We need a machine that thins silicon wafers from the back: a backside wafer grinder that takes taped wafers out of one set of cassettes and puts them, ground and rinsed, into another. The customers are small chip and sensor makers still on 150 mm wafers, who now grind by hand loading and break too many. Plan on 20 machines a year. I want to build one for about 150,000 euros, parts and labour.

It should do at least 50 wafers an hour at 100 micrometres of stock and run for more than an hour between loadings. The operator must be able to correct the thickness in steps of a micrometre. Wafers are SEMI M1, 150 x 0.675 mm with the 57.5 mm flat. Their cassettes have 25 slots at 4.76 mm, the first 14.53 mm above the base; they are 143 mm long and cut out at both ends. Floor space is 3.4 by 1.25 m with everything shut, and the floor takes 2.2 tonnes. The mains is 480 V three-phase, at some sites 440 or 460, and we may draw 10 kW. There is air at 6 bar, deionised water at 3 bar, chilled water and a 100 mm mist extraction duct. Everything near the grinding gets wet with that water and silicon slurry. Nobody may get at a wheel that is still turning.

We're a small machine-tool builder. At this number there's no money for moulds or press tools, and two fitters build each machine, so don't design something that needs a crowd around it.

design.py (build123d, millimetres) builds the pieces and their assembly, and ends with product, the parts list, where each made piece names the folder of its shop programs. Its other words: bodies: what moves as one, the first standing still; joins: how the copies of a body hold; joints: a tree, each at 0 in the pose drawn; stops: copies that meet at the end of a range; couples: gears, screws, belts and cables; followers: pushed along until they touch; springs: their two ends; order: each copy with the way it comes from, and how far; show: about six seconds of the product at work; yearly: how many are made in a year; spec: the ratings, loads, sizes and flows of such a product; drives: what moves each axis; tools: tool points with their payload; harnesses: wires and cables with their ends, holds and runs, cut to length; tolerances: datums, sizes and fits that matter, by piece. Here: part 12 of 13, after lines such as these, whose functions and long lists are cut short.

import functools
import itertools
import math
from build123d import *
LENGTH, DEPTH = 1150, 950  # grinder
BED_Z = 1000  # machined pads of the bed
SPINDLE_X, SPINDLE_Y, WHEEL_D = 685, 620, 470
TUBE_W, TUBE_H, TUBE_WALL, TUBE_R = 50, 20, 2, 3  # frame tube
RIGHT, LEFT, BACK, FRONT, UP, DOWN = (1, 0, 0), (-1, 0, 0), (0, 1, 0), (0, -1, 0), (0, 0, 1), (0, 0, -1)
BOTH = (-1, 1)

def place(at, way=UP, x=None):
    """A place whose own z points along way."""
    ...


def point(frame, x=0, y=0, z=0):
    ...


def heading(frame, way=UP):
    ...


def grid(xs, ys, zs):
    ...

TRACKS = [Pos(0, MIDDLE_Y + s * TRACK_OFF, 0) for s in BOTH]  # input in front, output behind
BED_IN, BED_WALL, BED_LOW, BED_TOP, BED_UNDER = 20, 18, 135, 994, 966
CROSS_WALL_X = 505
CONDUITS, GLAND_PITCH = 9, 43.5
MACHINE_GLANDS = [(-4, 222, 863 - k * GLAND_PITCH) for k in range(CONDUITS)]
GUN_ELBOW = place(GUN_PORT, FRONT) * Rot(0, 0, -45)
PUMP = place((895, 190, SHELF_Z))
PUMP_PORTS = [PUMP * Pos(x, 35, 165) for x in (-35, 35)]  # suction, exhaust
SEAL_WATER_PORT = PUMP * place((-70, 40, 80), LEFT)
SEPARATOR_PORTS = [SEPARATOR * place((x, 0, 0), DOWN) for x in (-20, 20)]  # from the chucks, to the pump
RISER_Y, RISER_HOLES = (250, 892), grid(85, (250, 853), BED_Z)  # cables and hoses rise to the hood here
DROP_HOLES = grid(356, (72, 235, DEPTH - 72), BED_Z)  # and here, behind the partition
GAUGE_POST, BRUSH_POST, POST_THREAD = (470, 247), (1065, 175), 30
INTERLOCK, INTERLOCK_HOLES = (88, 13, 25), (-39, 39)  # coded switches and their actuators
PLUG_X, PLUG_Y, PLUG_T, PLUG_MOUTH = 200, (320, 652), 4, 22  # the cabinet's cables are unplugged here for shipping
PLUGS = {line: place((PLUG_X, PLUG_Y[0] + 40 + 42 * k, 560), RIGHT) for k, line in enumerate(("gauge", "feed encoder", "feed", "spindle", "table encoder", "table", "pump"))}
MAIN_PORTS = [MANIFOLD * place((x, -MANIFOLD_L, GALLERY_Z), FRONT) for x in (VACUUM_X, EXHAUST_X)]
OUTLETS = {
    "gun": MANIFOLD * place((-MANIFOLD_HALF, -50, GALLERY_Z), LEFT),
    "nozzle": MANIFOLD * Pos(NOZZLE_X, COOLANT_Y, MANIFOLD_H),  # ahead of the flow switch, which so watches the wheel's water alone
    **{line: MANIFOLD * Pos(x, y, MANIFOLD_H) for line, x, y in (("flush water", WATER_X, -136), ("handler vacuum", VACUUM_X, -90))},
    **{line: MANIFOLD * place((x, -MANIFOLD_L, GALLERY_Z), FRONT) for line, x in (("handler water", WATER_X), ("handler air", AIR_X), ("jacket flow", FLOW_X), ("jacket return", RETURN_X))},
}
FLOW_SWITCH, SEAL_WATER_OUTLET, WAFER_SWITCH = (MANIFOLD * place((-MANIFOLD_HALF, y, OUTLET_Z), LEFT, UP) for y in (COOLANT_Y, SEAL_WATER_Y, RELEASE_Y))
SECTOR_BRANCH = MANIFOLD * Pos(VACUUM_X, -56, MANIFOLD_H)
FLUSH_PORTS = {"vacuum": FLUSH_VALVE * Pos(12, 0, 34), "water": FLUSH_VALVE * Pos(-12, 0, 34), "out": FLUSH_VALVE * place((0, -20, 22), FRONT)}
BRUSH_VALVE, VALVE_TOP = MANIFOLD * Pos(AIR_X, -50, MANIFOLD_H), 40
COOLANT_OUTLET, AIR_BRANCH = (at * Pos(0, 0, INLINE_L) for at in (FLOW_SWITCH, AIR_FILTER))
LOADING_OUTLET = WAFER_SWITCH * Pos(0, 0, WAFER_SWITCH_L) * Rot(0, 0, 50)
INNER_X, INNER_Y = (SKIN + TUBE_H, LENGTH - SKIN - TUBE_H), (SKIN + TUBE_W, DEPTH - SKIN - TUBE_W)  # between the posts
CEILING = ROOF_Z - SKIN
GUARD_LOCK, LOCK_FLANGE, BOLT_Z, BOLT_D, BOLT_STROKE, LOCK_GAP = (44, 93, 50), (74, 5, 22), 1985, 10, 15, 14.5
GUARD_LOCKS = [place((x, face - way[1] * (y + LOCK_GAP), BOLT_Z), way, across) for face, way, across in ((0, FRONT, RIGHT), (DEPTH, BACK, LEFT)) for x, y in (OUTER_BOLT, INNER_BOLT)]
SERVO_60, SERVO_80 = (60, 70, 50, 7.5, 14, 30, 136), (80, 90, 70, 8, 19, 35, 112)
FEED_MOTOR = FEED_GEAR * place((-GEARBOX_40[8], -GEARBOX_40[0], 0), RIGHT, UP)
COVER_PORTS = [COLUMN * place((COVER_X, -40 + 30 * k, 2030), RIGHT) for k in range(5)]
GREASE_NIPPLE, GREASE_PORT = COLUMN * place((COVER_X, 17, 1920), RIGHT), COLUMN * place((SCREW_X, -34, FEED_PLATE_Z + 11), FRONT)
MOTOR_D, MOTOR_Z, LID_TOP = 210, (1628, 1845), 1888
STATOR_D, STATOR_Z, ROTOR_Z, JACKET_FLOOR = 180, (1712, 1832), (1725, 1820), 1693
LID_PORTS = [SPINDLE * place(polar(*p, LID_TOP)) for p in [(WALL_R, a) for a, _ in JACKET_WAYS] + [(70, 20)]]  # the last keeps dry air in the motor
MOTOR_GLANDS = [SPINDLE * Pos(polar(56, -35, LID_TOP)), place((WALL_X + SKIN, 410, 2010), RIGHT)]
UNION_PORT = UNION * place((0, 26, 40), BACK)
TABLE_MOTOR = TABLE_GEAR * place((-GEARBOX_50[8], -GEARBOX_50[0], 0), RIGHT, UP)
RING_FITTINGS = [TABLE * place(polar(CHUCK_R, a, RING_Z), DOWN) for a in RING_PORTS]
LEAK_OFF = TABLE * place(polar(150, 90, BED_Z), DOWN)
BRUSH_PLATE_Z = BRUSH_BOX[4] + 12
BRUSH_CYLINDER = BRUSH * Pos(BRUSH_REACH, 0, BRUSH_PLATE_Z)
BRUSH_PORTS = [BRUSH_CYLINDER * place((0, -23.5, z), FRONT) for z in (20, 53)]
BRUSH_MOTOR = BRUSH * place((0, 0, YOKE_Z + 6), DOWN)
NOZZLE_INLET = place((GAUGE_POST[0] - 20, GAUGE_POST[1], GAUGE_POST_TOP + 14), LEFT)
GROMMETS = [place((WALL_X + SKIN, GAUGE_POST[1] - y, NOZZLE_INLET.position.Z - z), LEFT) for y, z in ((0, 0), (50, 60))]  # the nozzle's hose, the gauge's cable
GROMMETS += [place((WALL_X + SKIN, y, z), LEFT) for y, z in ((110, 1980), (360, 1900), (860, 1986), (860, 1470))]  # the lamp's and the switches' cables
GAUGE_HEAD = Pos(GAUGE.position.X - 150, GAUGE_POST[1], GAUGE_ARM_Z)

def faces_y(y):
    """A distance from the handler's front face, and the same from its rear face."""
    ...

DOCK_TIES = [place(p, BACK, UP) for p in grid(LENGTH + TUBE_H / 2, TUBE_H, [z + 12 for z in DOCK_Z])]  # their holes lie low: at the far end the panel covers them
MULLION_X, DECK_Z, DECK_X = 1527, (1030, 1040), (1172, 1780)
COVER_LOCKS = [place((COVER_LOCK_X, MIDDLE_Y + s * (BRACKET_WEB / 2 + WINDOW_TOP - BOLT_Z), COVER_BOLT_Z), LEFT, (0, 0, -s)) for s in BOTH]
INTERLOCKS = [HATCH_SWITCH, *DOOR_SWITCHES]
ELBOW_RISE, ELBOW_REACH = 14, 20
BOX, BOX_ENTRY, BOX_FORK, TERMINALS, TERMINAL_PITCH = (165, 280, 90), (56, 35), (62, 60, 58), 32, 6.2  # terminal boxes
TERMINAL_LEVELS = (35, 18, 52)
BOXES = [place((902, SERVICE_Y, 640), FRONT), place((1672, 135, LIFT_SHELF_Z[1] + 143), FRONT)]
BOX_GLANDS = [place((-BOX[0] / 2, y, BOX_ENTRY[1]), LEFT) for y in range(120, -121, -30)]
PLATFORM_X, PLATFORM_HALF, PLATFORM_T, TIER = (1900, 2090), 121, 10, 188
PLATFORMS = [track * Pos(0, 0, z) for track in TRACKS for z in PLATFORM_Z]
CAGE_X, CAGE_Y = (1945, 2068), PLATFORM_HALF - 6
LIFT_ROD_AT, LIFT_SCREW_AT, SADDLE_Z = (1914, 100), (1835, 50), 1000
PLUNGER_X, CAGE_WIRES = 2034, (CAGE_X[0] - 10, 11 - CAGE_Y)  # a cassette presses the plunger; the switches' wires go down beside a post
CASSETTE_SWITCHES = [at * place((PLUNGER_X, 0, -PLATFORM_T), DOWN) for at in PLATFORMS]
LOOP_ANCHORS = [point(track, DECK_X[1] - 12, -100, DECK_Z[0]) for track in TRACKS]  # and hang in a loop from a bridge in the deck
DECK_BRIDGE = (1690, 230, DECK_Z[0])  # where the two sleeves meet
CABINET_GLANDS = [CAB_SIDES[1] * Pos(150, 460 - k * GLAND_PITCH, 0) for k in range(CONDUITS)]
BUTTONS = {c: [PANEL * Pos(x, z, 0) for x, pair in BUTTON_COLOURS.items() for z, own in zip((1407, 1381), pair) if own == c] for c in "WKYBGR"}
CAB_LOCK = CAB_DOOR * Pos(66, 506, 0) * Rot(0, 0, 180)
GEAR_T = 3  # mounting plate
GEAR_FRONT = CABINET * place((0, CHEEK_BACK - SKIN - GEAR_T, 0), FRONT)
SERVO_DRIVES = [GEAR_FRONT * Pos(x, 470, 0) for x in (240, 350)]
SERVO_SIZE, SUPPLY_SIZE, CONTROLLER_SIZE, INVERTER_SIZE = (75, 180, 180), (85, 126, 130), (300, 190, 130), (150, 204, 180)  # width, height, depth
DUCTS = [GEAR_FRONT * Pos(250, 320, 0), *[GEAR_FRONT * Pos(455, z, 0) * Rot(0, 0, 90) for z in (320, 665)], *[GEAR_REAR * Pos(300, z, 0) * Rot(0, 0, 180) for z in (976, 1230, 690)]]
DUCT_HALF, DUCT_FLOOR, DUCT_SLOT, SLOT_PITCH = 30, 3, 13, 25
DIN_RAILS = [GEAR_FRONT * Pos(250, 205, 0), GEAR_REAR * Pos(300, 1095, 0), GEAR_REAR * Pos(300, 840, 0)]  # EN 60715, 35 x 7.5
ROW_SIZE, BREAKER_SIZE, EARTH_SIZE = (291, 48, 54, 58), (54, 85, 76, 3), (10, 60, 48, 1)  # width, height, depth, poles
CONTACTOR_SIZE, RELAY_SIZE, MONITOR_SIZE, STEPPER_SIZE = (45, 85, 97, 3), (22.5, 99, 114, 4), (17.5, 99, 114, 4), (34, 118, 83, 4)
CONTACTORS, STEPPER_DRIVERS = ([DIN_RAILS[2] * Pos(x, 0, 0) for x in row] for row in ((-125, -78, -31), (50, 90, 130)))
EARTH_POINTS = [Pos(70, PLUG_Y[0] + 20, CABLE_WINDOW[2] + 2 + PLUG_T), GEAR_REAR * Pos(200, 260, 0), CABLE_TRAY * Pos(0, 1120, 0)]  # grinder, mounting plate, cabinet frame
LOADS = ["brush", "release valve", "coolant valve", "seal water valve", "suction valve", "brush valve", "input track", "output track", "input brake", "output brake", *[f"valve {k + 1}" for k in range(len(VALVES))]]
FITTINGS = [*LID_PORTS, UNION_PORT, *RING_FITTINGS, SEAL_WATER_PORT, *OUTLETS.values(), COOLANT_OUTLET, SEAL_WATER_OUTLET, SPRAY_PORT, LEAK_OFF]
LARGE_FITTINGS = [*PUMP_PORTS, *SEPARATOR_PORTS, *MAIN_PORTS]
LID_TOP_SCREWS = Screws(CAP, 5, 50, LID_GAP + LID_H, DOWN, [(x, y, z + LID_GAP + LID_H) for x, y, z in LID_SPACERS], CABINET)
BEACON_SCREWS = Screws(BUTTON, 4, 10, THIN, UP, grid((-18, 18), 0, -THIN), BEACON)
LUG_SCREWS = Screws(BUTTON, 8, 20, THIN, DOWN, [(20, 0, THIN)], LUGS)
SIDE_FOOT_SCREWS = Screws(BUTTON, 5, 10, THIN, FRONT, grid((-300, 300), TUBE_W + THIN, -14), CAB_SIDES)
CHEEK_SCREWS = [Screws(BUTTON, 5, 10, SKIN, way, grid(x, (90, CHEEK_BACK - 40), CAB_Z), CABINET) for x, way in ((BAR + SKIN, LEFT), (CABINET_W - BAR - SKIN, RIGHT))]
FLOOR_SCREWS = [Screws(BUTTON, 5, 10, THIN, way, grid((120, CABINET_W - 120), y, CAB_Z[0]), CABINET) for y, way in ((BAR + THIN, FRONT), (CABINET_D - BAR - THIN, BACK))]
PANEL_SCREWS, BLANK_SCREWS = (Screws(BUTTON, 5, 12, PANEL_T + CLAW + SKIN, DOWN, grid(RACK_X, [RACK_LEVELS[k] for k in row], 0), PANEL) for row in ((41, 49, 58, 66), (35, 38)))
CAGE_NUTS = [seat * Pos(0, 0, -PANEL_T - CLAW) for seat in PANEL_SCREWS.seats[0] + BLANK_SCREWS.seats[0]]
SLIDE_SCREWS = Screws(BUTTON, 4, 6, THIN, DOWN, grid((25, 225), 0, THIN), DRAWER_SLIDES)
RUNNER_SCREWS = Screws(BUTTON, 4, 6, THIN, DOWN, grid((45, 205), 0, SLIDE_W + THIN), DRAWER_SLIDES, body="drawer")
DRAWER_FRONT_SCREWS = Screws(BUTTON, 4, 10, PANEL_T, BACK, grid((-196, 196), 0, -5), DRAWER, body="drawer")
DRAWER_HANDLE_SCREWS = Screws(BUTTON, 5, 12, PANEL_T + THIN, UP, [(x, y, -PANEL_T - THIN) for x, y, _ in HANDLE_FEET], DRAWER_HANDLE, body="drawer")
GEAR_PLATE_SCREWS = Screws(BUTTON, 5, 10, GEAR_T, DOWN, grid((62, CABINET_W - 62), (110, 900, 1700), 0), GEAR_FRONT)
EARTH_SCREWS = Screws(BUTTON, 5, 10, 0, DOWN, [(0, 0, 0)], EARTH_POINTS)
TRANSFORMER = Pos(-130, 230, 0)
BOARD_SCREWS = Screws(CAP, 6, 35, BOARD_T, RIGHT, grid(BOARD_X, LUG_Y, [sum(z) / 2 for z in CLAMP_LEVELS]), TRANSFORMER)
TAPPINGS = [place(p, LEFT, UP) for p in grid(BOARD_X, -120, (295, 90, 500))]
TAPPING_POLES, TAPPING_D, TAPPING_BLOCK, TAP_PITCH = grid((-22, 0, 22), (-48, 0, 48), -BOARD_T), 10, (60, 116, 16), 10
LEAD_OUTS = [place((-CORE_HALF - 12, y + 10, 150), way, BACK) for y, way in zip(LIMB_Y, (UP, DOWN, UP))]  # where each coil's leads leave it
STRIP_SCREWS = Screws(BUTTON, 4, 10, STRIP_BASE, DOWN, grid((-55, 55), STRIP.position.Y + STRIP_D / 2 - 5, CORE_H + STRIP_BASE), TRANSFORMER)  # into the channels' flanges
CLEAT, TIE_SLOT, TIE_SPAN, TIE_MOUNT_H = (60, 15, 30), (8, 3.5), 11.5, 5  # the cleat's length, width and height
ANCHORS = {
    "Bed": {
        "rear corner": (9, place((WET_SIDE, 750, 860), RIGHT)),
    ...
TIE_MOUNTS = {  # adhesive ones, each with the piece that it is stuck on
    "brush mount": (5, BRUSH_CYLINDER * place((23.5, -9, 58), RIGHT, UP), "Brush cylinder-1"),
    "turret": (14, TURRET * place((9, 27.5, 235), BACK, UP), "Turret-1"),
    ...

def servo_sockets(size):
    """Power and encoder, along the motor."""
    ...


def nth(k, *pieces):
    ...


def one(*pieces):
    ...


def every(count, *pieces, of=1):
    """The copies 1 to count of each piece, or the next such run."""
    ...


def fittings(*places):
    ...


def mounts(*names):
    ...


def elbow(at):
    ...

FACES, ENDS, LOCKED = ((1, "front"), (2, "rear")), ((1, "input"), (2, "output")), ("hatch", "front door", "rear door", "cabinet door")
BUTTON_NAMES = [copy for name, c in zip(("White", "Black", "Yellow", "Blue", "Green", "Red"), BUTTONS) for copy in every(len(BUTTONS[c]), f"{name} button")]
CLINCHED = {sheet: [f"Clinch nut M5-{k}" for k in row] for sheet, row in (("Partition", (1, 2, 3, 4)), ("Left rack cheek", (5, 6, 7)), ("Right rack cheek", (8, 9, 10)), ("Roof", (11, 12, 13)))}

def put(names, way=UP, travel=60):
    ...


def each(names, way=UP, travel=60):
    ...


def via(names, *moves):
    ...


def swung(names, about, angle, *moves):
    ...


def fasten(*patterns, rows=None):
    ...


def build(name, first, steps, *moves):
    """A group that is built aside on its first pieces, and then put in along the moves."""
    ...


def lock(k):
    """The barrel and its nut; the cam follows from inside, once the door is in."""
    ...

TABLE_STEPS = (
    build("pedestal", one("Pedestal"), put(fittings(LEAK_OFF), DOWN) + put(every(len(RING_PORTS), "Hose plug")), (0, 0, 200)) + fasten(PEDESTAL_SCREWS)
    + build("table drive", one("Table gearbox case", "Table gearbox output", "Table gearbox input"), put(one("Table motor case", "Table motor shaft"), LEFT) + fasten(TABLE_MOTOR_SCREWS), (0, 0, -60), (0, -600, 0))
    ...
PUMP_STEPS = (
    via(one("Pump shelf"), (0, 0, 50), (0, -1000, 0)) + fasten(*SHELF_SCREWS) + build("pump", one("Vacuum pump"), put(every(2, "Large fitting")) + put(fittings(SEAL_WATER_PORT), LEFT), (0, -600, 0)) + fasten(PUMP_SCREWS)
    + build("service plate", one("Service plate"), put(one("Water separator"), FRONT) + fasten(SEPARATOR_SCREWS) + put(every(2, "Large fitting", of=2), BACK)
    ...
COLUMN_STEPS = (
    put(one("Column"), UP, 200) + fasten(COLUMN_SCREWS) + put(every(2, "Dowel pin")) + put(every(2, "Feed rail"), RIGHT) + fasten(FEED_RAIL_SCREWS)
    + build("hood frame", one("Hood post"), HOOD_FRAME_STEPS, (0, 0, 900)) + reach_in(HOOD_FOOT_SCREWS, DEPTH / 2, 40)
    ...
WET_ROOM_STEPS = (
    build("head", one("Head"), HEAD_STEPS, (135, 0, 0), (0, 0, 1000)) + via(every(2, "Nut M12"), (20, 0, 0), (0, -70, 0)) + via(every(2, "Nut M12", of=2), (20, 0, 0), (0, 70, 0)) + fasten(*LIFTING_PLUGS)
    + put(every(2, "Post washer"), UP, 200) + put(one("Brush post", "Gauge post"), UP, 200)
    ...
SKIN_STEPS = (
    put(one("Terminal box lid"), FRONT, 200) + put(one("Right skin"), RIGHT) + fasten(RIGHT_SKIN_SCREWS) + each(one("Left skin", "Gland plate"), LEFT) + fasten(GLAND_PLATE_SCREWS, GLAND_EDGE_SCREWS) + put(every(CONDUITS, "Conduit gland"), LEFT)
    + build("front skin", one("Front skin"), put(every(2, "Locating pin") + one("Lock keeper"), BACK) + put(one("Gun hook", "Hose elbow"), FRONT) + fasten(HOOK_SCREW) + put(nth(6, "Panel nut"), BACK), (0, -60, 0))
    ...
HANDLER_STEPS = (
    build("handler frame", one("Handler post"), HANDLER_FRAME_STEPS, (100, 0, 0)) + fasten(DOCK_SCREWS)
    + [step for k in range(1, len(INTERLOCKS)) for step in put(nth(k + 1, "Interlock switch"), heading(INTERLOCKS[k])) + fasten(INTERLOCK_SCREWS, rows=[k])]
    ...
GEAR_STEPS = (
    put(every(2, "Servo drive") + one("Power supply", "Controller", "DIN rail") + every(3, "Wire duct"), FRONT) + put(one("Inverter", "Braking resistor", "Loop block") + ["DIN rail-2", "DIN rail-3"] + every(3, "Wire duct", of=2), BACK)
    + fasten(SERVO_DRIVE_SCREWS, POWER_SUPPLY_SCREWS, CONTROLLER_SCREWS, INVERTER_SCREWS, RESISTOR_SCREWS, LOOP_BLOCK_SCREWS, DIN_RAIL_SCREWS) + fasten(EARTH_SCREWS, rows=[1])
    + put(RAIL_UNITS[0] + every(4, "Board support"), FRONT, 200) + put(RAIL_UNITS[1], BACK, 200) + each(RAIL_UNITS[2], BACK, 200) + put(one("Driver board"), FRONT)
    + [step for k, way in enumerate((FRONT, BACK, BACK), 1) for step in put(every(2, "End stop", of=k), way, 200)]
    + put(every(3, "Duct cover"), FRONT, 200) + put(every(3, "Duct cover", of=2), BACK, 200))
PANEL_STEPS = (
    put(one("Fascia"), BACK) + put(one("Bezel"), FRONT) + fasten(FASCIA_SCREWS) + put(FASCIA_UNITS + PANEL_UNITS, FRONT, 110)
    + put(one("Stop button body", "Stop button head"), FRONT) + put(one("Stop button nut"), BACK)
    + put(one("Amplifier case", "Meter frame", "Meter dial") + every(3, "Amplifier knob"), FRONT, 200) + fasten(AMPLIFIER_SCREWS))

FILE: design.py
CABINET_STEPS = (
    put(nth(4, "Cabinet tie") + one("Cabinet waist") + nth(2, "Cabinet tie"), RIGHT) + put(nth(3, "Cabinet post"), RIGHT) + put(every(4, "Cabinet rail") + one("Rack header"), BACK)
    + each(["Cabinet post-2", "Cabinet tie-1", "Cabinet tie-3", "Cabinet post-4"], BACK)
    + put(every(2, "Panel lug") + one("Cable tray"), LEFT) + put(every(2, "Panel lug", of=2), RIGHT) + put(every(4, "Panel lug", of=2), BACK)
    + put(every(4, "Foot plate", of=2), DOWN) + put(every(4, "Nut M12", of=3), DOWN) + put(every(4, "Levelling foot", of=2), DOWN)
    + each(one("Cabinet left side", "Name plate", "Number plate"), LEFT)
    + build("cabinet side", one("Cabinet right side"), put(one("Gland bar"), LEFT) + put(every(CONDUITS, "Conduit gland", of=2) + every(5, "Cable gland")[2:], RIGHT), (60, 0, 0))
    + [step for row, s in zip(SIDE_FOOT_SCREWS.names, BOTH) for step in via(row, (0, 0, 20), (-80 * s, 0, 0), (0, 0, 1800))]
    + via(one("Cabinet floor"), (0, 0, 500), (0, 950, 0)) + fasten(*FLOOR_SCREWS) + fasten(EARTH_SCREWS, rows=[2])
    + [step for cheek in ("Left rack cheek", "Right rack cheek") for step in build(cheek.lower(), one(cheek), put(CLINCHED[cheek], BACK), (0, 0, 1850))] + fasten(*CHEEK_SCREWS)
    + put(every(len(CAGE_NUTS), "Cage nut"), BACK) + put(one("Blank panel"), FRONT) + fasten(BLANK_SCREWS)
    + build("cabinet door", one("Cabinet door"), put(one("Door stiffener"), BACK) + lock(4), (0, -100, 0)) + put(every(2, "Nylon washer"), FRONT)
    + via(nth(1, "Shoulder screw"), (0, 0, 200), (-60, 0, 0), (0, 950, 0)) + via(nth(2, "Shoulder screw"), (0, 0, -200), (-60, 0, 0), (0, 950, 0))
    + swung(nth(4, "Lock cam"), CAB_LOCK, 90, (0, 22.5, 0), (100, 0, 0), (0, 900, 0))
    + build("switchgear", one("Mounting plate"), GEAR_STEPS, (0, 0, 1800)) + fasten(GEAR_PLATE_SCREWS)
    + put(nth(1, "Slide channel", "Slide runner"), RIGHT) + put(nth(2, "Slide channel", "Slide runner"), LEFT)
    + [step for row, s in zip(SLIDE_SCREWS.names, BOTH) for step in via(row, (-60 * s, 0, 0), (0, -400, 0))]
    + build("drawer", one("Drawer box"), each(one("Drawer front", "Drawer lock") + nth(9, "Bow handle"), FRONT) + fasten(DRAWER_FRONT_SCREWS, DRAWER_HANDLE_SCREWS), (0, -350, 0)) + fasten(RUNNER_SCREWS)
    + build("control panel", one("Control panel"), PANEL_STEPS, (0, -250, 0)) + fasten(PANEL_SCREWS)
    + fasten(LUG_SCREWS, rows=range(4))
    + put(every(4, "Lid spacer")) + build("cabinet lid", one("Cabinet lid"), put(one("Beacon")) + fasten(BEACON_SCREWS), (0, 0, 60)) + fasten(LID_TOP_SCREWS))
ORDER = (
    [{"put": every(4, "Machine mount")}] + put(one("Bed"), UP, 120) + via(every(2, "Nut M16"), (0, 0, 75), (-150, 0, 0)) + via(every(2, "Nut M16", of=2), (0, 0, 75), (150, 0, 0))
    + TABLE_STEPS + PUMP_STEPS + COLUMN_STEPS + WET_ROOM_STEPS + SKIN_STEPS + HANDLER_STEPS
    + build("transformer", one("Transformer core"), put(one("Terminal strip")) + fasten(STRIP_SCREWS)
            + build("tapping board", one("Tapping board"), put(every(len(TAPPINGS), "Tapping terminal"), RIGHT), (-60, 0, 0)) + fasten(BOARD_SCREWS), (-300, 0, 0))
    + build("cabinet", one("Cabinet post"), CABINET_STEPS, (0, 1000, 0))
    + build("cabinet back", one("Cabinet back"), put(every(2, "Filter fan"), BACK, 100), (0, 150, 0)) + fasten(LUG_SCREWS, rows=range(4, 8)) + put(one("Main handle"), BACK, 550))

# ================================================================ lines and product
# Supplies: mains 480 V 14 A, three phases, to the isolator; from there through the transformer: 400 V 16 A at the breakers. The power supply gives 24 V 20 A.
# Conduits 1 to 6 end at the plug plate. 1: inverter to the spindle (400 V 12 A) and its thermistor. 2 and 3: the servo drives to the feed motor
# with its 24 V brake and to the table motor. 4: both encoders. 5: contactor 3 to the vacuum pump. 6: the gauge head's amplifier.
# Earth: the earth terminal's foot bonds the mounting plate; wires of 6 mm2 bond the cabinet's frame and, through conduit 5, the grinder.
# The controller switches the 24 V loads through the driver board, and the flush valve and the beacon itself.
# Conduit 7: terminal row to terminal box 1, for brush motor, six valves, three limit switches, four guard locks, the hatch's interlock, flow, level, vacuum, wafer and home switches and lamp (24 V 3 A).
# Conduit 8: stepper drivers to terminal box 2, for both lift motors and the swing table (24 V 3 A each).
# Conduit 9: terminal row to terminal box 2, for the six valves, track motors, lift brakes, home, wafer and cassette switches, the doors' interlocks, the covers' guard locks and the loader's stop button (24 V 3 A).
# Both stop buttons and the interlocks open contactors 1 and 2 through the safety relay, which also takes the torque off the three steppers. Panel and beacon are wired inside the cabinet.
# The inverter then brakes the wheel into its resistor. The guard locks of panes and covers get their 24 V only through the standstill monitor, which reads the spindle motor's leads.
# Water: manifold, coolant valve, then the nozzle and, through flow switch, union and shaft, the wheel; the tray drains it.
# The release valve frees a wafer at the loading place, and back-flushes the bare chuck there; the flush valve does so under the brush. The seal water valve is open only while the pump runs.
# Vacuum: chucks, distributor, manifold, separator, pump, and its exhaust back out through the manifold.
# Air: manifold to the brush's valve and, through the filter, to the spindle's nose seal and the motor's room. The chiller's water goes round the stator and back.
# Handler: air, water and vacuum from the manifold, over five regulators and six valves, to the arm's cylinder, the suction pad and the spray bar.

# Free lengths from each end or hold to the next, run by run
FREE_LENGTHS = {
    "Jacket flow": [285], "Seal air": [330], "Motor air": [300], "Jacket return": [280], "Wheel coolant": [200], "Grease": [220], "Vacuum main": [710], "Pump suction": [380],
    "Pump exhaust": [645, 188], "Seal water": [365, 475], "Loading place": [370, 505, 530], "Grinding sector": [785], "Brush port": [365], "Flush vacuum": [850],
    "Flush water": [785], "Leak-off": [650, 415], "Rinse gun": [405, 297, 535, 330], "Nozzle": [515, 345, 665], "Spindle services": [150, 360, 465, 327, 327, 460, 485, 200,
    405, 190, 420, 190, 515, 190, 205, 200], "Spindle": [570, 410, 267, 267, 605, 430, 49], "Gauge": [325, 855], "Feed cables": [350, 435, 272, 272, 180, 430, 170, 435],
    "Bed cables": [400, 290, 180, 260, 155], "Pump": [550, 325], "Brush lines": [435, 435, 150, 290, 135, 270, 150, 82, 285, 110, 110, 110, 120], "Hatch switch": [360],
    "Front lock link": [230, 355, 280], "Rear lock link": [230, 355, 270], "Door link": [103, 635, 100], "Rear cover link": [170], "Grinder signals": [227, 227, 227, 510, 235,
    410, 275, 335, 290, 100, 227, 227, 227, 605, 345, 115, 125, 135, 205, 150, 210, 165, 305, 185, 95, 155, 155, 78, 140, 90, 135, 105, 145, 115, 205, 130, 345, 145, 190, 105,
    190, 140, 290, 195, 105, 220, 125, 385, 285, 140], "Handler supplies": [185, 470, 115, 335, 205, 545, 275, 790], "Fine air": [275], "Arm air": [195, 285],
    "Blowing air": [465], "Valve 1 air": [355], "Valve 2 air": [430], "Valve 4 air": [550], "Valve 6 air": [740], "Spray water": [490, 385, 335], "Pad release": [140],
    "Drying air": [140], "Spray": [935, 337, 680], "Rinse drain": [830, 240], "Arm lines": [365, 1205, 245, 115, 315, 160, 420, 270, 140, 225, 825], "Handler cables": [230,
    375, 330, 99, 181, 181, 180, 535, 185, 94, 275, 130, 270, 160, 375, 180, 310, 82, 465, 95, 225, 100, 285, 120, 180, 135, 420, 105, 295, 127, 500, 405, 85, 305, 645, 125,
    135, 125, 85, 150, 155, 165, 90, 160, 155, 187, 90, 190], "Cassette switches": [191, 89, 800, 210, 191, 89, 800, 190, 500, 222, 160, 160, 222, 160, 160],
    "Spindle conduit": [775, 500, 425, 257, 430], "Feed conduit": [765, 425, 685, 420], "Table conduit": [755, 500, 560, 420], "Encoder conduit": [750, 585, 325, 590, 435,
    600], "Pump conduit": [740, 505, 700, 170, 285, 420], "Gauge conduit": [735, 240, 490, 250, 257, 237, 237, 275], "Grinder conduit": [730, 545, 715, 585, 165],
    "Stepper conduit": [760, 555, 176, 665, 600, 378, 425, 370, 430, 375, 435], "Handler conduit": [760, 610, 555, 176, 665, 455, 164], "Mains": [390, 385, 267, 267, 480],
    "Primary": [143, 176, 630, 695], "Supply": [143, 176, 615, 640], "Taps U": [115], "Taps V": [105], "Taps W": [300, 140],
    "Frame earth": [460], "Power": [325, 52, 52, 52, 26, 52, 290, 235, 257, 515, 105, 130, 100, 52, 26, 26, 25, 52, 80,
    105, 52, 52, 52, 85, 105, 150, 150, 100, 85, 100, 85, 100, 85, 100, 85, 100, 115, 100, 115, 100, 115, 125, 130, 110, 110, 64, 66, 125, 105], "Control": [125, 120, 225,
    235, 350, 200, 140, 140, 290, 195, 315, 120, 70, 52, 26, 52, 26, 26, 52, 26, 190, 605, 25, 50, 50, 26, 80, 26, 155, 165, 175, 200, 135, 135, 150, 180, 105, 190, 120, 455,
    410, 430, 500, 285, 185, 180, 225, 115, 120, 170, 170, 315, 330, 485, 120, 100, 100, 100, 100, 61, 57, 100, 100, 100, 95, 110, 95, 85, 85, 85, 120, 85, 85, 90, 90, 105,
    105, 85, 85, 90, 90, 115, 115, 85, 85, 90, 90, 110, 110],
}


def end_on(copy, by, at, **more):
    return {"on": copy, "by": by, "at": point(at), "out": heading(at), **more}


def push_in(at):
    if at in FITTINGS:
        return end_on(*fittings(at), "fitting", at * Pos(0, 0, 21))
    return end_on(f"Large fitting-{LARGE_FITTINGS.index(at) + 1}", "fitting", at * Pos(1, 0, 30))


def swivel(at, k=1):
    return end_on(elbow(at), "fitting", at * place((0, -ELBOW_REACH, k * ELBOW_RISE), FRONT))


def branch(side, k=1):
    return end_on(f"Y fitting-{k}", "fitting", (AIR_BRANCH, SECTOR_BRANCH)[k - 1] * Pos(8 * side, 0, 34))


def flush_port(name):
    return end_on("Flush valve-1", "fitting", FLUSH_PORTS[name])


def union(k, side):
    return end_on(f"Bulkhead union-{k + 1}", "fitting", COVER_PORTS[k] * place((0, 0, 21 * side), (0, 0, side)))


def plug(name, side=1):
    """On the machine's side (1) of the plug plate, or on the cabinet's."""
    return end_on(f"Feed-through-{list(PLUGS).index(name) + 1}", "M23 9" if name == "gauge" else "M23 6", PLUGS[name] * place((0, 0, side * PLUG_MOUTH), (0, 0, side)), keyed=f"insert coded for the {name}", fitted_in_place=True)


def servo_socket(copy, at, size, k):
    return end_on(copy, "M17 6", at * place((0, size[0] / 2 + 10, servo_sockets(size)[k]), BACK), keyed=("power", "signal")[k] + " insert")


def terminals(k, first, count):
    """A run of terminals in box k, counted from the top: the middle level, the lower, and then the upper."""
    level, row = divmod(first - 1, TERMINALS)
    y = (TERMINALS / 2 - row - count / 2) * TERMINAL_PITCH
    return end_on(f"Terminal box-{k}", "ferrule", BOXES[k - 1] * place((22, y, TERMINAL_LEVELS[level]), RIGHT), row=DOWN, pitch=TERMINAL_PITCH)


def box_entry(k, above=0):
    return point(BOXES[k - 1], BOX_ENTRY[0], BOX[1] / 2 + above, BOX_ENTRY[1])


def sensor_plug(copy, size, at):
    """IEC 61076-2; it goes on once its cable is threaded."""
    return end_on(copy, f"M{size} 4", at, fitted_in_place=True, keyed="its cable reaches no other socket, or is tagged")


def limit_plug(copy, at):
    return sensor_plug(copy, 12, at * place((0, -50, 20), FRONT))


def lock_plug(k, level):
    """The lower socket of a guard lock (0) is its input, the upper (1) leads on to the next."""
    return end_on(f"Guard lock-{k}", "M12 8", (GUARD_LOCKS + COVER_LOCKS)[k - 1] * place((0, 35 * level - 10, -GUARD_LOCK[2]), DOWN), fitted_in_place=True, keyed=("male", "female")[level] + " insert")


def interlock_plug(k, side):
    return sensor_plug(f"Interlock switch-{k}", 8, INTERLOCKS[k - 1] * place((side * INTERLOCK[0] / 2, 0, INTERLOCK[2] / 2), (side, 0, 0)))


def earth_lug(k, out):
    return {"on": EARTH_SCREWS.names[k][0], "by": "ring M5", "at": point(EARTH_POINTS[k]), "out": out, "row": heading(EARTH_POINTS[k])}


def tie(copy, at, along=UP):
    return {"tie": copy, "at": at, "along": along}


def riser_tie(k, z, x=32, y=0):
    return tie(f"Riser-{k}", (INNER_X[0] + x, RISER_Y[k - 1] + y, z))


def anchor_tie(copy, at, d, rise):
    return tie(copy, point(at, z=rise + d / 2), heading(at, RIGHT))


TIES = {name: anchor_tie(f"{piece}-1", at, d, CLEAT[2] + 1 if piece == "Bed" else 0.5) for piece, anchors in ANCHORS.items() for name, (d, at) in anchors.items()}
TIES |= {name: anchor_tie(*mounts(name), at, d, TIE_MOUNT_H + 0.3) for name, (d, at, _) in TIE_MOUNTS.items()}


def ties_on(runs):
    """The ties at the anchors that these runs name."""
    return {stop: TIES[stop] for run in runs for stop in run if str(stop) in TIES}


def tie_row(row):
    """A numbered row of anchors, first to last."""
    return [name for name in TIES if name[:-2] == row]


def dock_tie(k, y, d):
    return tie(f"End tie-{k + 2}", (LENGTH + TUBE_H + d / 2 + 0.5, y, DOCK_TIES[k - 1].position.Z), BACK)


def mullion_tie(z, d, k=2):
    return tie(f"Mullion-{k}", (MULLION_X, faces_y(2 * TUBE_H + d / 2 + 0.5)[k - 1], z))


def under(port, x, y=40):
    """A place below a valve's port."""
    return port.position.X + x, port.position.Y + y / 2, 140


def fork(at, along=UP):
    return {"at": at, "along": along}


def hose(d):
    return {"kind": f"black PU hose {d}x{0.625 * d:g}", "d": d, "colour": "black"}


def cable(kind, *cores, **more):
    """Each core is its net, colour and amps; it has the same pin at both ends, unless pins names those at the first."""
    return {"kind": kind, "cores": cores, **more}


def phases(amps):
    return ("U", "brown", amps), ("V", "black", amps), ("PE", "green-yellow", 0), ("W", "grey", amps)


def measured(name, trunks, branches, cover="ties"):
    """The runs with their free lengths; the trunks are tied or covered."""
    lengths = iter(FREE_LENGTHS.get(name, ()))
    runs = [[v for stop in run[:-1] for v in ([stop, next(lengths, 0)] if isinstance(stop, str) else [stop])] + [run[-1]] for run in (*trunks, *branches)]
    return [{"via": run, "cover": cover} for run in runs[:len(trunks)]] + runs[len(trunks):]


def harness(name, lines, *trunks, after="Coolant nozzle-1", cover="ties", **holds):
    """Each line is its hose or cable and its way: an end, places that it is led through or tied at, the holds at which it joins and leaves a trunk, and the other end."""
    ends, cables, runs = {}, [], []
    for label, (kind, first, *way, last) in lines.items():
        a, b = f"{label} A", f"{label} B"
        ends |= {a: first, b: last}
        kind = dict(kind)
        pins = kind.pop("pins", itertools.count(1))
        cores = [[net if net == "PE" else f"{label} {net}", str(pin), str(k), *rest] for k, (pin, (net, *rest)) in enumerate(zip(pins, kind.get("cores", ())), 1)]
        cables.append({**kind, "from": a, "to": b, **({"cores": cores} if cores else {})})
        held = [k for k, stop in enumerate(way) if isinstance(stop, str) and any(stop in trunk for trunk in trunks)]
        runs += [[a, *way[:held[0] + 1]], [*way[held[-1]:], b]] if trunks else [[a, *way, b]]
    return {"name": name, "after": after, "ends": ends, "holds": ties_on([*trunks, *runs]) | holds, "cables": cables, "runs": measured(name, trunks, runs, cover)}


def single(name, *line, **more):
    return harness(name, {name.lower(): line}, **more)


def conduit(k, name, *trunks, colour="grey", **lines):
    """Cables from the machine through conduit k to the cabinet; "machine" and "cabinet" are the conduit's glands, and the trunks the cables' common ways beyond them."""
    x, y, z = MACHINE_GLANDS[k - 1]
    holds = {"machine": {"by": f"Conduit gland-{k}", "at": (x - 24, y, z), "along": LEFT}, "cabinet": {"by": f"Conduit gland-{CONDUITS + k}", "at": point(CABINET_GLANDS[k - 1], z=24), "along": LEFT}}
    made = harness(name, lines, ["machine", (-214 + 9 * k, 324 + 6 * k, z - 130), "cabinet"], *trunks, after="@cabinet", **holds)
    made["runs"][0]["cover"] = f"{colour} conduit 21"
    return made


def box_strip(k, cores):
    """The cabinet's cable for box k: each core is a net and its terminal. Bridges in the strip pass 24 V, 0 V and the interlocks' chain on."""
    at = BOXES[k - 1] * place((-22, 0, BOX_ENTRY[1]), LEFT)
    rows = [divmod(terminal - 1, TERMINALS) for terminal in cores.values()]
    pins = {str(n): point(BOXES[k - 1], -22, (TERMINALS / 2 - row - 0.5) * TERMINAL_PITCH, TERMINAL_LEVELS[level]) for n, (level, row) in enumerate(rows, 1)}
    return {**end_on(f"Terminal box-{k}", "ferrule", at, row=DOWN, pins=pins), "at": [round(sum(v) / len(v), 1) for v in zip(*pins.values())]}


def on_rail(copy, at, size, side, nets, *way, first=0, level=0.58):
    """Terminals on top (1) of a unit or under it (-1)."""
    w, h, depth, poles = size
    pitch = w / max(poles, len(nets))
    return end_on(copy, "ferrule", at * place((pitch * (first + len(nets) / 2) - w / 2, side * h / 2, level * depth), (0, side, 0)), row=heading(at, RIGHT), pitch=round(pitch, 1)), nets, *way


def on_row(side, nets, *way):
    return on_rail("Terminal row-1", DIN_RAILS[0], ROW_SIZE, side, nets, *way, first=next(k for k in range(len(ROW_NETS)) if ROW_NETS[k:k + len(nets)] == nets))


def on_unit(copy, at, size, by, nets, *way, x=0, depth=None):
    """A socket on the face of a drive, supply or controller, or under it at this depth."""
    socket = place((x, -size[1] / 2, depth), FRONT) if depth else Pos(x, 0, size[2] - 10)
    return end_on(copy, by.format(len(nets)), at * socket, row=heading(at, RIGHT), keyed="coding pins"), nets, *way


def on_panel(copy, at, depth, nets, *way):
    return end_on(copy, "solder", at * place((0, 0, -depth), DOWN), row=RIGHT, pitch=4), nets, *way


def three(name, earth=False):
    return [f"{name} {phase}" for phase in "UVW"] + ["PE"] * earth


def wire_for(net):
    """Size, colour and amps."""
    if net == "PE":
        return "2.5 mm2 green-yellow 600 V", 0
    if net[:-2] in CIRCUITS:
        return f"{2.5 if CIRCUITS[net[:-2]] < 13 else 4} mm2 black 600 V" if CIRCUITS[net[:-2]] > 6 else "1.5 mm2 black 600 V", CIRCUITS[net[:-2]]
    if net in SUPPLIES:
        return f"0.75 mm2 {('red', 'blue')[SUPPLIES.index(net) % 2]}", 4.8 if SUPPLIES.index(net) > 3 else 2
    return ("0.5 mm2 violet", 0.4) if net in LOADS else ("0.25 mm2 white", 0.05)


def loom(name, ends, depth, *trunks, after, **holds):
    """Single wires in the cabinet. Each end has its nets in the order of its pins, and its way to a hold or to a duct (by number), where the wires lie at this depth.
    A net goes from each of its ends to the next; the serial bus does so in screened cable. A trunk that names a duct runs along it."""
    pins, runs, stops, trunks = {}, [], {}, list(trunks)
    for label, (end, nets, *way, hold) in ends.items():
        for k, net in enumerate(nets, 1):
            pins.setdefault(net, []).append((label, k))
        if isinstance(hold, int):
            duct = DUCTS[hold - 1]
            x, y, _ = point(duct.inverse() * Pos(end["at"]))
            slot = round(x / SLOT_PITCH)
            stops.setdefault(hold, {})[slot] = hold = f"duct {hold} slot {7 - slot}"
            holds[hold] = fork(point(duct, (slot + 0.8) * SLOT_PITCH, 0, depth), LEFT)
            way.append(point(duct, slot * SLOT_PITCH, math.copysign(DUCT_HALF, y), depth))
        (runs if hold.startswith(("duct", "buttons")) else trunks).append([label, *way, hold])
    trunks = [[v for stop in trunk for v in ([n for _, n in sorted(stops[stop].items(), reverse=True)] if isinstance(stop, int) else [stop])] for trunk in trunks]
    hops = [(net, *a, *b) for net, row in pins.items() for a, b in zip(row, row[1:])]
    return {"name": name, "after": after, "ends": {label: end for label, (end, *_) in ends.items()}, "holds": ties_on(trunks) | holds, "runs": measured(name, trunks, runs),
            "wires": [[net, f"{a}.{i}", f"{b}.{j}", *wire_for(net)] for net, a, i, b, j in hops if net not in BUS],
            "cables": [{"kind": "2x0.14 screened cable", "from": a, "to": b, "cores": [[line, str(i + k), str(j + k), ("green", "yellow")[k], 0.02] for k, line in enumerate(BUS)]} for net, a, i, b, j in hops if net == BUS[0]]}


def chuck_line(name, k, source, *way):
    """It is pushed into the distributor before that goes on, and tied once the manifold is in."""
    later = {"after": "@manifold"}
    return single(name, hose(8), source | later, *way, point(RING_FITTINGS[k], z=190), push_in(RING_FITTINGS[k]),
                  after="Distributor spring-3", **{stop: hold | later for stop, hold in ties_on([way]).items()})


BRAKE = ("brake +", "red", 0.4), ("brake -", "blue", 0.4)
COILS = ("A+", "black", 2.8), ("A-", "green", 2.8), ("B+", "yellow", 2.8), ("B-", "white", 2.8)
SPINDLE_CABLE = cable("6x2.5 screened robot cable", *phases(12), ("thermistor +", "white", 0), ("thermistor -", "blue", 0), d=14)
FEED_CABLE = cable("6x0.75 screened cable", *phases(2), *BRAKE)
TABLE_CABLE = cable("4x0.75 screened cable", *phases(3))
PUMP_CABLE = cable("4x1.5 cable", *phases(2))
ENCODER = cable("6x0.25 screened cable", ("5 V", "red", 0.2), ("0 V", "blue", 0.2), ("clock +", "white", 0), ("clock -", "brown", 0), ("data +", "green", 0), ("data -", "yellow", 0))
PROBES = cable("8x0.14 screened cable", *[(net, colour, 0.02) for net, colour in zip(("drive +", "drive -", "wafer +", "wafer -", "chuck +", "chuck -"), ("red", "blue", "white", "brown", "green", "yellow"))],
               ("lift +", "pink", 0.2), ("lift -", "grey", 0.2))
MOTOR_LEAD = cable("2x0.5 flex cable", ("+", "brown", 0.4), ("-", "blue", 0.4))
TRACK_LEADS = MOTOR_LEAD, MOTOR_LEAD | {"pins": (2, 1)}  # the input belts run out of their cassette; the output motor's leads are crossed, so its belts run into theirs
LOAD_LEAD = cable("2x0.34 cable", ("+", "brown", 0.5), ("-", "blue", 0.5), pins=(4, 3))
SWITCH_LEAD = cable("2x0.34 flex cable", ("24 V", "brown", 0.01), ("signal", "black", 0.01), pins=(1, 4))
SENSOR_LEAD = cable("3x0.25 cable", ("24 V", "brown", 0.03), ("0 V", "blue", 0.03), ("signal", "black", 0.01), pins=(1, 3, 4))
INTERLOCK_LEAD = cable("4x0.14 cable", ("A in", "brown", 0.03), ("A out", "white", 0.03), ("B in", "blue", 0.03), ("B out", "black", 0.03))
LOCK_LEAD = cable("7x0.14 cable", *INTERLOCK_LEAD["cores"], ("24 V", "red", 0.1), ("0 V", "grey", 0.5), ("unlock", "pink", 0.4))
REED_LEAD = cable("3x0.14 flex cable", ("24 V", "brown", 0.02), ("up", "black", 0.01), ("down", "white", 0.01), pins=(1, 4, 2))
GEAR_MOTOR_LEAD = place((17.25, -7, -47), RIGHT)
SPINDLE_LINES = {  # in the order of the unions in the feed cover: source, and port on the motor
    "Jacket flow": (push_in(OUTLETS["jacket flow"]), LID_PORTS[0]),
    "Seal air": (branch(-1), LID_PORTS[1]),
    "Motor air": (branch(1), LID_PORTS[3]),
    "Jacket return": (push_in(OUTLETS["jacket return"]), LID_PORTS[2]),
    "Wheel coolant": (push_in(COOLANT_OUTLET), UNION_PORT),
}
EARTH_WIRE = cable("1x6 flex cable", ("PE", "green-yellow", 0), colour="green-yellow")
MAINS_CABLE = cable("4x4 flex cable", *phases(16), d=14)
CIRCUITS = {"line": 14, "mains": 16, "drives": 14, "first contactor": 14, "second contactor": 14, "servos": 4, "pump breaker": 2, "pump": 2, "supply": 1, "chopper": 8, "spindle": 0.1}  # amps
SUPPLIES = ["24 V control", "0 V control", "24 V field", "0 V field", "24 V steppers", "0 V steppers", "+24V", "GND"]  # the last pair feeds the driver board
CONTROL, FIELD, BUS = SUPPLIES[:2], SUPPLIES[2:4], ["bus A", "bus B"]
CHAIN = [[f"chain {channel}{k}" for channel in "AB"] for k in range(4)]  # from the safety relay through the stop button, the grinder's interlocks and the handler's, and back
# The cores to each terminal box, and their terminals there
GRINDER_INPUTS = {"brush up": 4, "brush down": 5, "table home": 8, "vacuum": 11, "flow": 13, "feed up": 51, "feed down": 54, "guard": 57}
WET_SIGNALS = {"flush": 27, "wafer held": 61, "tray level": 64}  # the controller switches the flush valve itself
CASSETTES = [f"cassette {k + 1}" for k in range(len(CASSETTE_SWITCHES))]
HANDLER_INPUTS = {"swing home": 13, "input home": 29, "output home": 32, "arm up": 34, "arm down": 35, "input wafer": 38, "output wafer": 41, **dict(zip(CASSETTES, itertools.count(43)))}
BOX_CORES = [dict(zip(FIELD + CHAIN[1] + CHAIN[2] + ["unlock"] + LOADS[:6], (3, 2, 29, 31, 42, 44, 47, 1, *range(15, 24, 2)))) | GRINDER_INPUTS | WET_SIGNALS,
             dict(zip(FIELD + CHAIN[2] + CHAIN[3] + ["unlock"] + LOADS[6:], (11, 12, 49, 51, 87, 89, 84, 2, 4, 19, 25, *range(53, 64, 2)))) | HANDLER_INPUTS]
ROW_NETS = ["pump U", "pump V", "PE", "pump W", *BOX_CORES[0], *BOX_CORES[1]]
STEPPERS = {"swing": 7, "input lift": 15, "output lift": 21}
STEP_NETS = [[f"{name} {line}" for line in ("step", "direction", "stalled")] for name in STEPPERS]
PANEL_BUTTONS = sorted(zip(BUTTON_NAMES, sum(BUTTONS.values(), [])), key=lambda button: -button[1].position.X)
SCREW_PLUG, SMALL_PLUG = "pluggable 5.08 {}", "pluggable 3.81 {}"


def front(x, z, depth):
    return point(GEAR_FRONT, x, z, depth)


def rear(x, z, depth):
    return point(GEAR_FRONT, x, z, -GEAR_T - depth)


def to_servo(k, by, **where):
    """Under the mounting plate and up to a servo drive."""
    end, _ = on_unit(f"Servo drive-{k}", SERVO_DRIVES[k - 1], SERVO_SIZE, by, [], **where)
    return point(SERVO_DRIVES[k - 1], 0, -230, where.get("depth", 215)), {**end, "fitted_in_place": True, **({} if where else {"exit": DOWN})}


def box_cable(k, floor, *way):
    nets = list(BOX_CORES[k - 1])
    cores = [(net, "black", 3 if net in FIELD else 0.4) for net in nets]
    entry = point(BOXES[k - 1], -BOX_ENTRY[0], BOX[1] / 2 + 20, BOX_ENTRY[1])
    return cable(f"{(25, 34)[k - 1]}x0.5 cable", *cores), box_strip(k, BOX_CORES[k - 1]) | {"out": (-0.8, 0, 0.6)}, entry, *way, "machine", "cabinet", floor, on_row(-1, nets)[0]


def stepper_cable(k, first, gland):
    """From terminal box 2, out by one of its glands, to a driver."""
    out, (w, h, depth, poles) = BOXES[1] * BOX_GLANDS[gland], STEPPER_SIZE
    return (cable("4x0.75 screened cable", *COILS), box_strip(2, dict(zip(COILS, itertools.count(first)))), point(out), point(out, z=25), (1490, 140, out.position.Z),
            "steppers bay", "steppers plate 1", end_on(f"Stepper driver-{k}", "ferrule", STEPPER_DRIVERS[k - 1] * Pos(0, -0.39 * h, 0.7 * depth), row=LEFT, pitch=w / poles))


def tap_leads(k, entry, **holds):
    """A coil's leads to its block on the board: the line from the terminal strip, and the three taps, of which that for 480 V is linked."""
    phase = "UVW"[k - 1]
    name, coil, terminal = f"Taps {phase}", TRANSFORMER * LEAD_OUTS[k - 1], TRANSFORMER * TAPPINGS[k - 1] * entry
    leads = {"440": 0, "460": 0, "480": CIRCUITS["line"], "line": CIRCUITS["line"]}
    return {"name": name, "after": "@tapping board", "holds": holds, "runs": measured(name, [], [["coil", *holds, "block"]]),
            "ends": {"coil": end_on("Transformer core-1", "lead", coil, row=BACK, pitch=6),
                     "block": end_on(f"Tapping terminal-{k}", "ferrule", terminal, row=heading(terminal, RIGHT), pitch=TAP_PITCH)},
            "wires": [[f"tap {phase} {net}", f"coil.{n}", f"block.{n}", "4 mm2 black 600 V", amps] for n, (net, amps) in enumerate(leads.items(), 1)]}


def cassette_wiring():
    """Each lift's three switches share one 24 V wire. Their sleeve hangs in a loop between cage and deck."""
    ends, holds, wires, trunks, branches = {"box": terminals(2, 42, 1 + len(CASSETTES))}, {"deck": tie("Deck-1", (*DECK_BRIDGE[:2], DECK_Z[0] - 3.5), LEFT)}, [], [], []
    for k, (name, at) in enumerate(zip(CASSETTES, CASSETTE_SWITCHES)):
        ends[name] = end_on(f"Cassette switch-{k + 1}", "solder", at * place((0, 14, 6), BACK), row=RIGHT, pitch=4)
        holds[f"post {k + 1}"] = tie(f"Cage post-{1 + 4 * (k // 3)}", point(PLATFORMS[k], CAGE_X[0] - 6, 7 - CAGE_Y, -55 if k % 3 else 45))
        wires += [["24 V cassettes", f"{CASSETTES[k - 1]}.1" if k % 3 else "box.1", f"{name}.1", "0.25 mm2 brown flex", 0.06], [name, f"box.{k + 2}", f"{name}.2", "0.25 mm2 black flex", 0.01]]
        branches.append([name, *[point(PLATFORMS[k], *CAGE_WIRES, -PLATFORM_T)] * (k % 3 == 0), f"post {k + 1}"])
    for (k, side), track, (x, y, z) in zip(ENDS, TRACKS, LOOP_ANCHORS):
        holds[side] = tie("Deck-1", (x, y, z - 3), RIGHT)
        trunks.append([f"post {3 * k}", point(PLATFORMS[3 * k - 2], *CAGE_WIRES), f"post {3 * k - 1}", f"post {3 * k - 2}", point(track, *CAGE_WIRES, SADDLE_Z), point(track, 1880, -85, 780), side, "deck"])
    runs = measured("Cassette switches", [*trunks, ["deck", box_entry(2, 80), box_entry(2, -10), "box"]], branches)
    for run in runs[:len(trunks) + 1]:
        run["cover"] = "grey spiral"
    return {"name": "Cassette switches", "after": "@arm", "ends": ends, "holds": holds, "wires": wires, "runs": runs}


GUN_TIES = ["gun rear", "gun front", "gun high"]
HARNESSES = [
    *[single(name, hose(8), union(k, 1), point(port, -50, -15, 65) if port == UNION_PORT else (port.position.X - 45, port.position.Y, CEILING - 45), push_in(port))
      for k, (name, (_, port)) in enumerate(SPINDLE_LINES.items())],
    single("Grease", hose(4), end_on("Grease nipple-1", "fitting", GREASE_NIPPLE * place((0, 0, -16), DOWN)), point(GREASE_PORT, 55, 22, 30), end_on("Feed support-1", "fitting", GREASE_PORT)),
    single("Vacuum main", hose(16), push_in(MAIN_PORTS[0]), push_in(SEPARATOR_PORTS[0])),
    single("Pump suction", hose(16), push_in(SEPARATOR_PORTS[1]), (780, 300, 680), push_in(PUMP_PORTS[0])),
    single("Pump exhaust", hose(16), push_in(PUMP_PORTS[1]), (900, 310, 590), (760, 420, 420), "exhaust", push_in(MAIN_PORTS[1])),
    single("Seal water", hose(8), push_in(SEAL_WATER_OUTLET), (520, 760, 345), "seal water", (660, 280, 350), push_in(SEAL_WATER_PORT)),
    chuck_line("Loading place", 0, swivel(LOADING_OUTLET), (575, 800, 470), "loading low", "loading high"),
    chuck_line("Grinding sector", 1, branch(-1, 2)),
    chuck_line("Brush port", 2, flush_port("out")),
    single("Flush vacuum", hose(8), branch(1, 2), (820, 620, 660), flush_port("vacuum")),
    single("Flush water", hose(8), push_in(OUTLETS["flush water"]), (790, 580, 640), flush_port("water")),
    single("Leak-off", hose(8), push_in(LEAK_OFF), (960, 620, 780), "leak-off", {"by": "open", "at": (1070, 700, 20), "out": UP}),
    single("Rinse gun", hose(8), push_in(OUTLETS["gun"]) | {"after": "@front skin"}, (510, 860, 350), *GUN_TIES, end_on("Hose elbow-1", "fitting", GUN_ELBOW * place((0, 0, -16), DOWN)),
           after="Panel nut-6", **{stop: hold | {"after": "@front skin"} for stop, hold in ties_on([GUN_TIES]).items()}),  # it is pushed into the elbow before the skin goes on
    single("Nozzle", hose(8), push_in(OUTLETS["nozzle"]), (660, 770, 480), (490, 720, 480), "nozzle low", "nozzle high", DROP_HOLES[1], point(GROMMETS[0]), end_on("Coolant nozzle-1", "fitting", NOZZLE_INLET)),
    harness("Spindle services", {name.lower(): (hose(8), source, "foot", "top", union(k, -1)) for k, (name, (source, _)) in enumerate(SPINDLE_LINES.items())},
            ["foot", "services low", "services high", RISER_HOLES[1], "low", "middle", "high", "top"],
            foot=fork((410, 835, 480), (-0.9, 0.3, 0.3)), low=riser_tie(2, 1220), middle=riser_tie(2, 1550), high=riser_tie(2, 1880), top=fork((330, SPINDLE_Y + 20, 2035), RIGHT)),
    single("Spindle", SPINDLE_CABLE, plug("spindle"),
           (410, 430, 700), "spindle cleat", RISER_HOLES[0], "low", "middle", "high", (200, 370, 1980), "wall", (620, 480, 2010), "motor", end_on("Spindle stator-1", "lead", MOTOR_GLANDS[0] * Pos(0, 0, STATOR_Z[1] + 15 - LID_TOP)),
           **{name: riser_tie(1, z, 10, 10.5) for name, z in (("low", 1180), ("middle", 1450), ("high", 1720))},
           wall={"by": "Cable gland-2", "at": point(MOTOR_GLANDS[1], z=8), "along": RIGHT}, motor={"by": "Cable gland-1", "at": point(MOTOR_GLANDS[0], z=8), "along": DOWN}),
    single("Gauge", PROBES, plug("gauge"), "gauge cleat", DROP_HOLES[1], point(GROMMETS[1]), end_on("Gauge head-1", "lead", GAUGE_HEAD * Pos(10, 0, 15))),
    harness("Feed cables", {
        "feed": (FEED_CABLE, plug("feed"), "foot", "high", servo_socket("Feed motor case-1", FEED_MOTOR, SERVO_60, 0)),
        "feed encoder": (ENCODER, plug("feed encoder"), "foot", "high", servo_socket("Feed motor case-1", FEED_MOTOR, SERVO_60, 1))},
        ["foot", "feed cleat", RISER_HOLES[0], "low", "middle", "high"], foot=fork((370, 385, 680), (0.1, -0.4, 0.9)),
        **{name: riser_tie(1, z, 10, -10) for name, z in (("low", 1210), ("middle", 1485), ("high", 1760))}),
    harness("Bed cables", {
        "table": (TABLE_CABLE, plug("table"), "table cleat", "table bridge", servo_socket("Table motor case-1", TABLE_MOTOR, SERVO_80, 0)),
        "table encoder": (ENCODER, plug("table encoder"), "table cleat", "table bridge", servo_socket("Table motor case-1", TABLE_MOTOR, SERVO_80, 1))},
        ["table cleat", (CROSS_WALL_X, 205, 700), "table bridge"]),
    single("Pump", PUMP_CABLE, plug("pump"), (CROSS_WALL_X, 680, 460), "pump lead", end_on("Vacuum pump-1", "lead", PUMP * place((-40, 245, 150), LEFT))),
    harness("Brush lines", {
        "brush": (MOTOR_LEAD, terminals(1, 1, 2), box_entry(1), "foot", "brush mount", end_on("Gear motor case-3", "lead", BRUSH_MOTOR * GEAR_MOTOR_LEAD)),
        "brush switches": (REED_LEAD, sensor_plug("Brush cylinder-1", 8, BRUSH_CYLINDER * place((17, -23.5, 36), FRONT)), "head", "foot", box_entry(1), terminals(1, 3, 3)),
        **{f"brush {name}": (hose(4), end_on("Brush valve-1", "fitting", BRUSH_VALVE * Pos(8 * s, 0, VALVE_TOP)), "valve", "head", end_on("Brush cylinder-1", "fitting", at))
           for name, s, at in zip(("up", "down"), BOTH, BRUSH_PORTS)}},
        ["valve", (950, 720, 570), "brush low", "brush high", "foot", (*BRUSH_POST, BED_Z), "head", (*BRUSH_POST, BRUSH_PLATE_Z + 30), "brush mount"], after="Lock nut M30-1",
        valve=fork((785, 870, 540), (0.5, -0.5, 0.7)), foot=fork((*BRUSH_POST, BED_UNDER - 30)), head=fork((*BRUSH_POST, BRUSH_PLATE_Z - 20))),
    single("Hatch switch", INTERLOCK_LEAD, interlock_plug(1, 1), box_entry(1, -BOX[1] - 40), terminals(1, 29, 4)),
    *[single(f"{face.title()} lock link", LOCK_LEAD, lock_plug(2 * k, 0), point(GUARD_LOCKS[2 * k - 1], 55 * (2 * k - 3), 25, -60), f"{face} lock", f"{face} rail", point(GROMMETS[2 * k]), lock_plug(2 * k - 1, 1)) for k, face in FACES],
    single("Door link", INTERLOCK_LEAD, interlock_plug(3, 1), "rear", *grid(MULLION_X - 30, faces_y(90)[::-1], 970), "front", interlock_plug(2, 1), after="@arm",
           **{face: mullion_tie(930, 5, k) for k, face in FACES}),
    single("Rear cover link", LOCK_LEAD, lock_plug(5, 1), lock_plug(6, 0), after="@arm"),
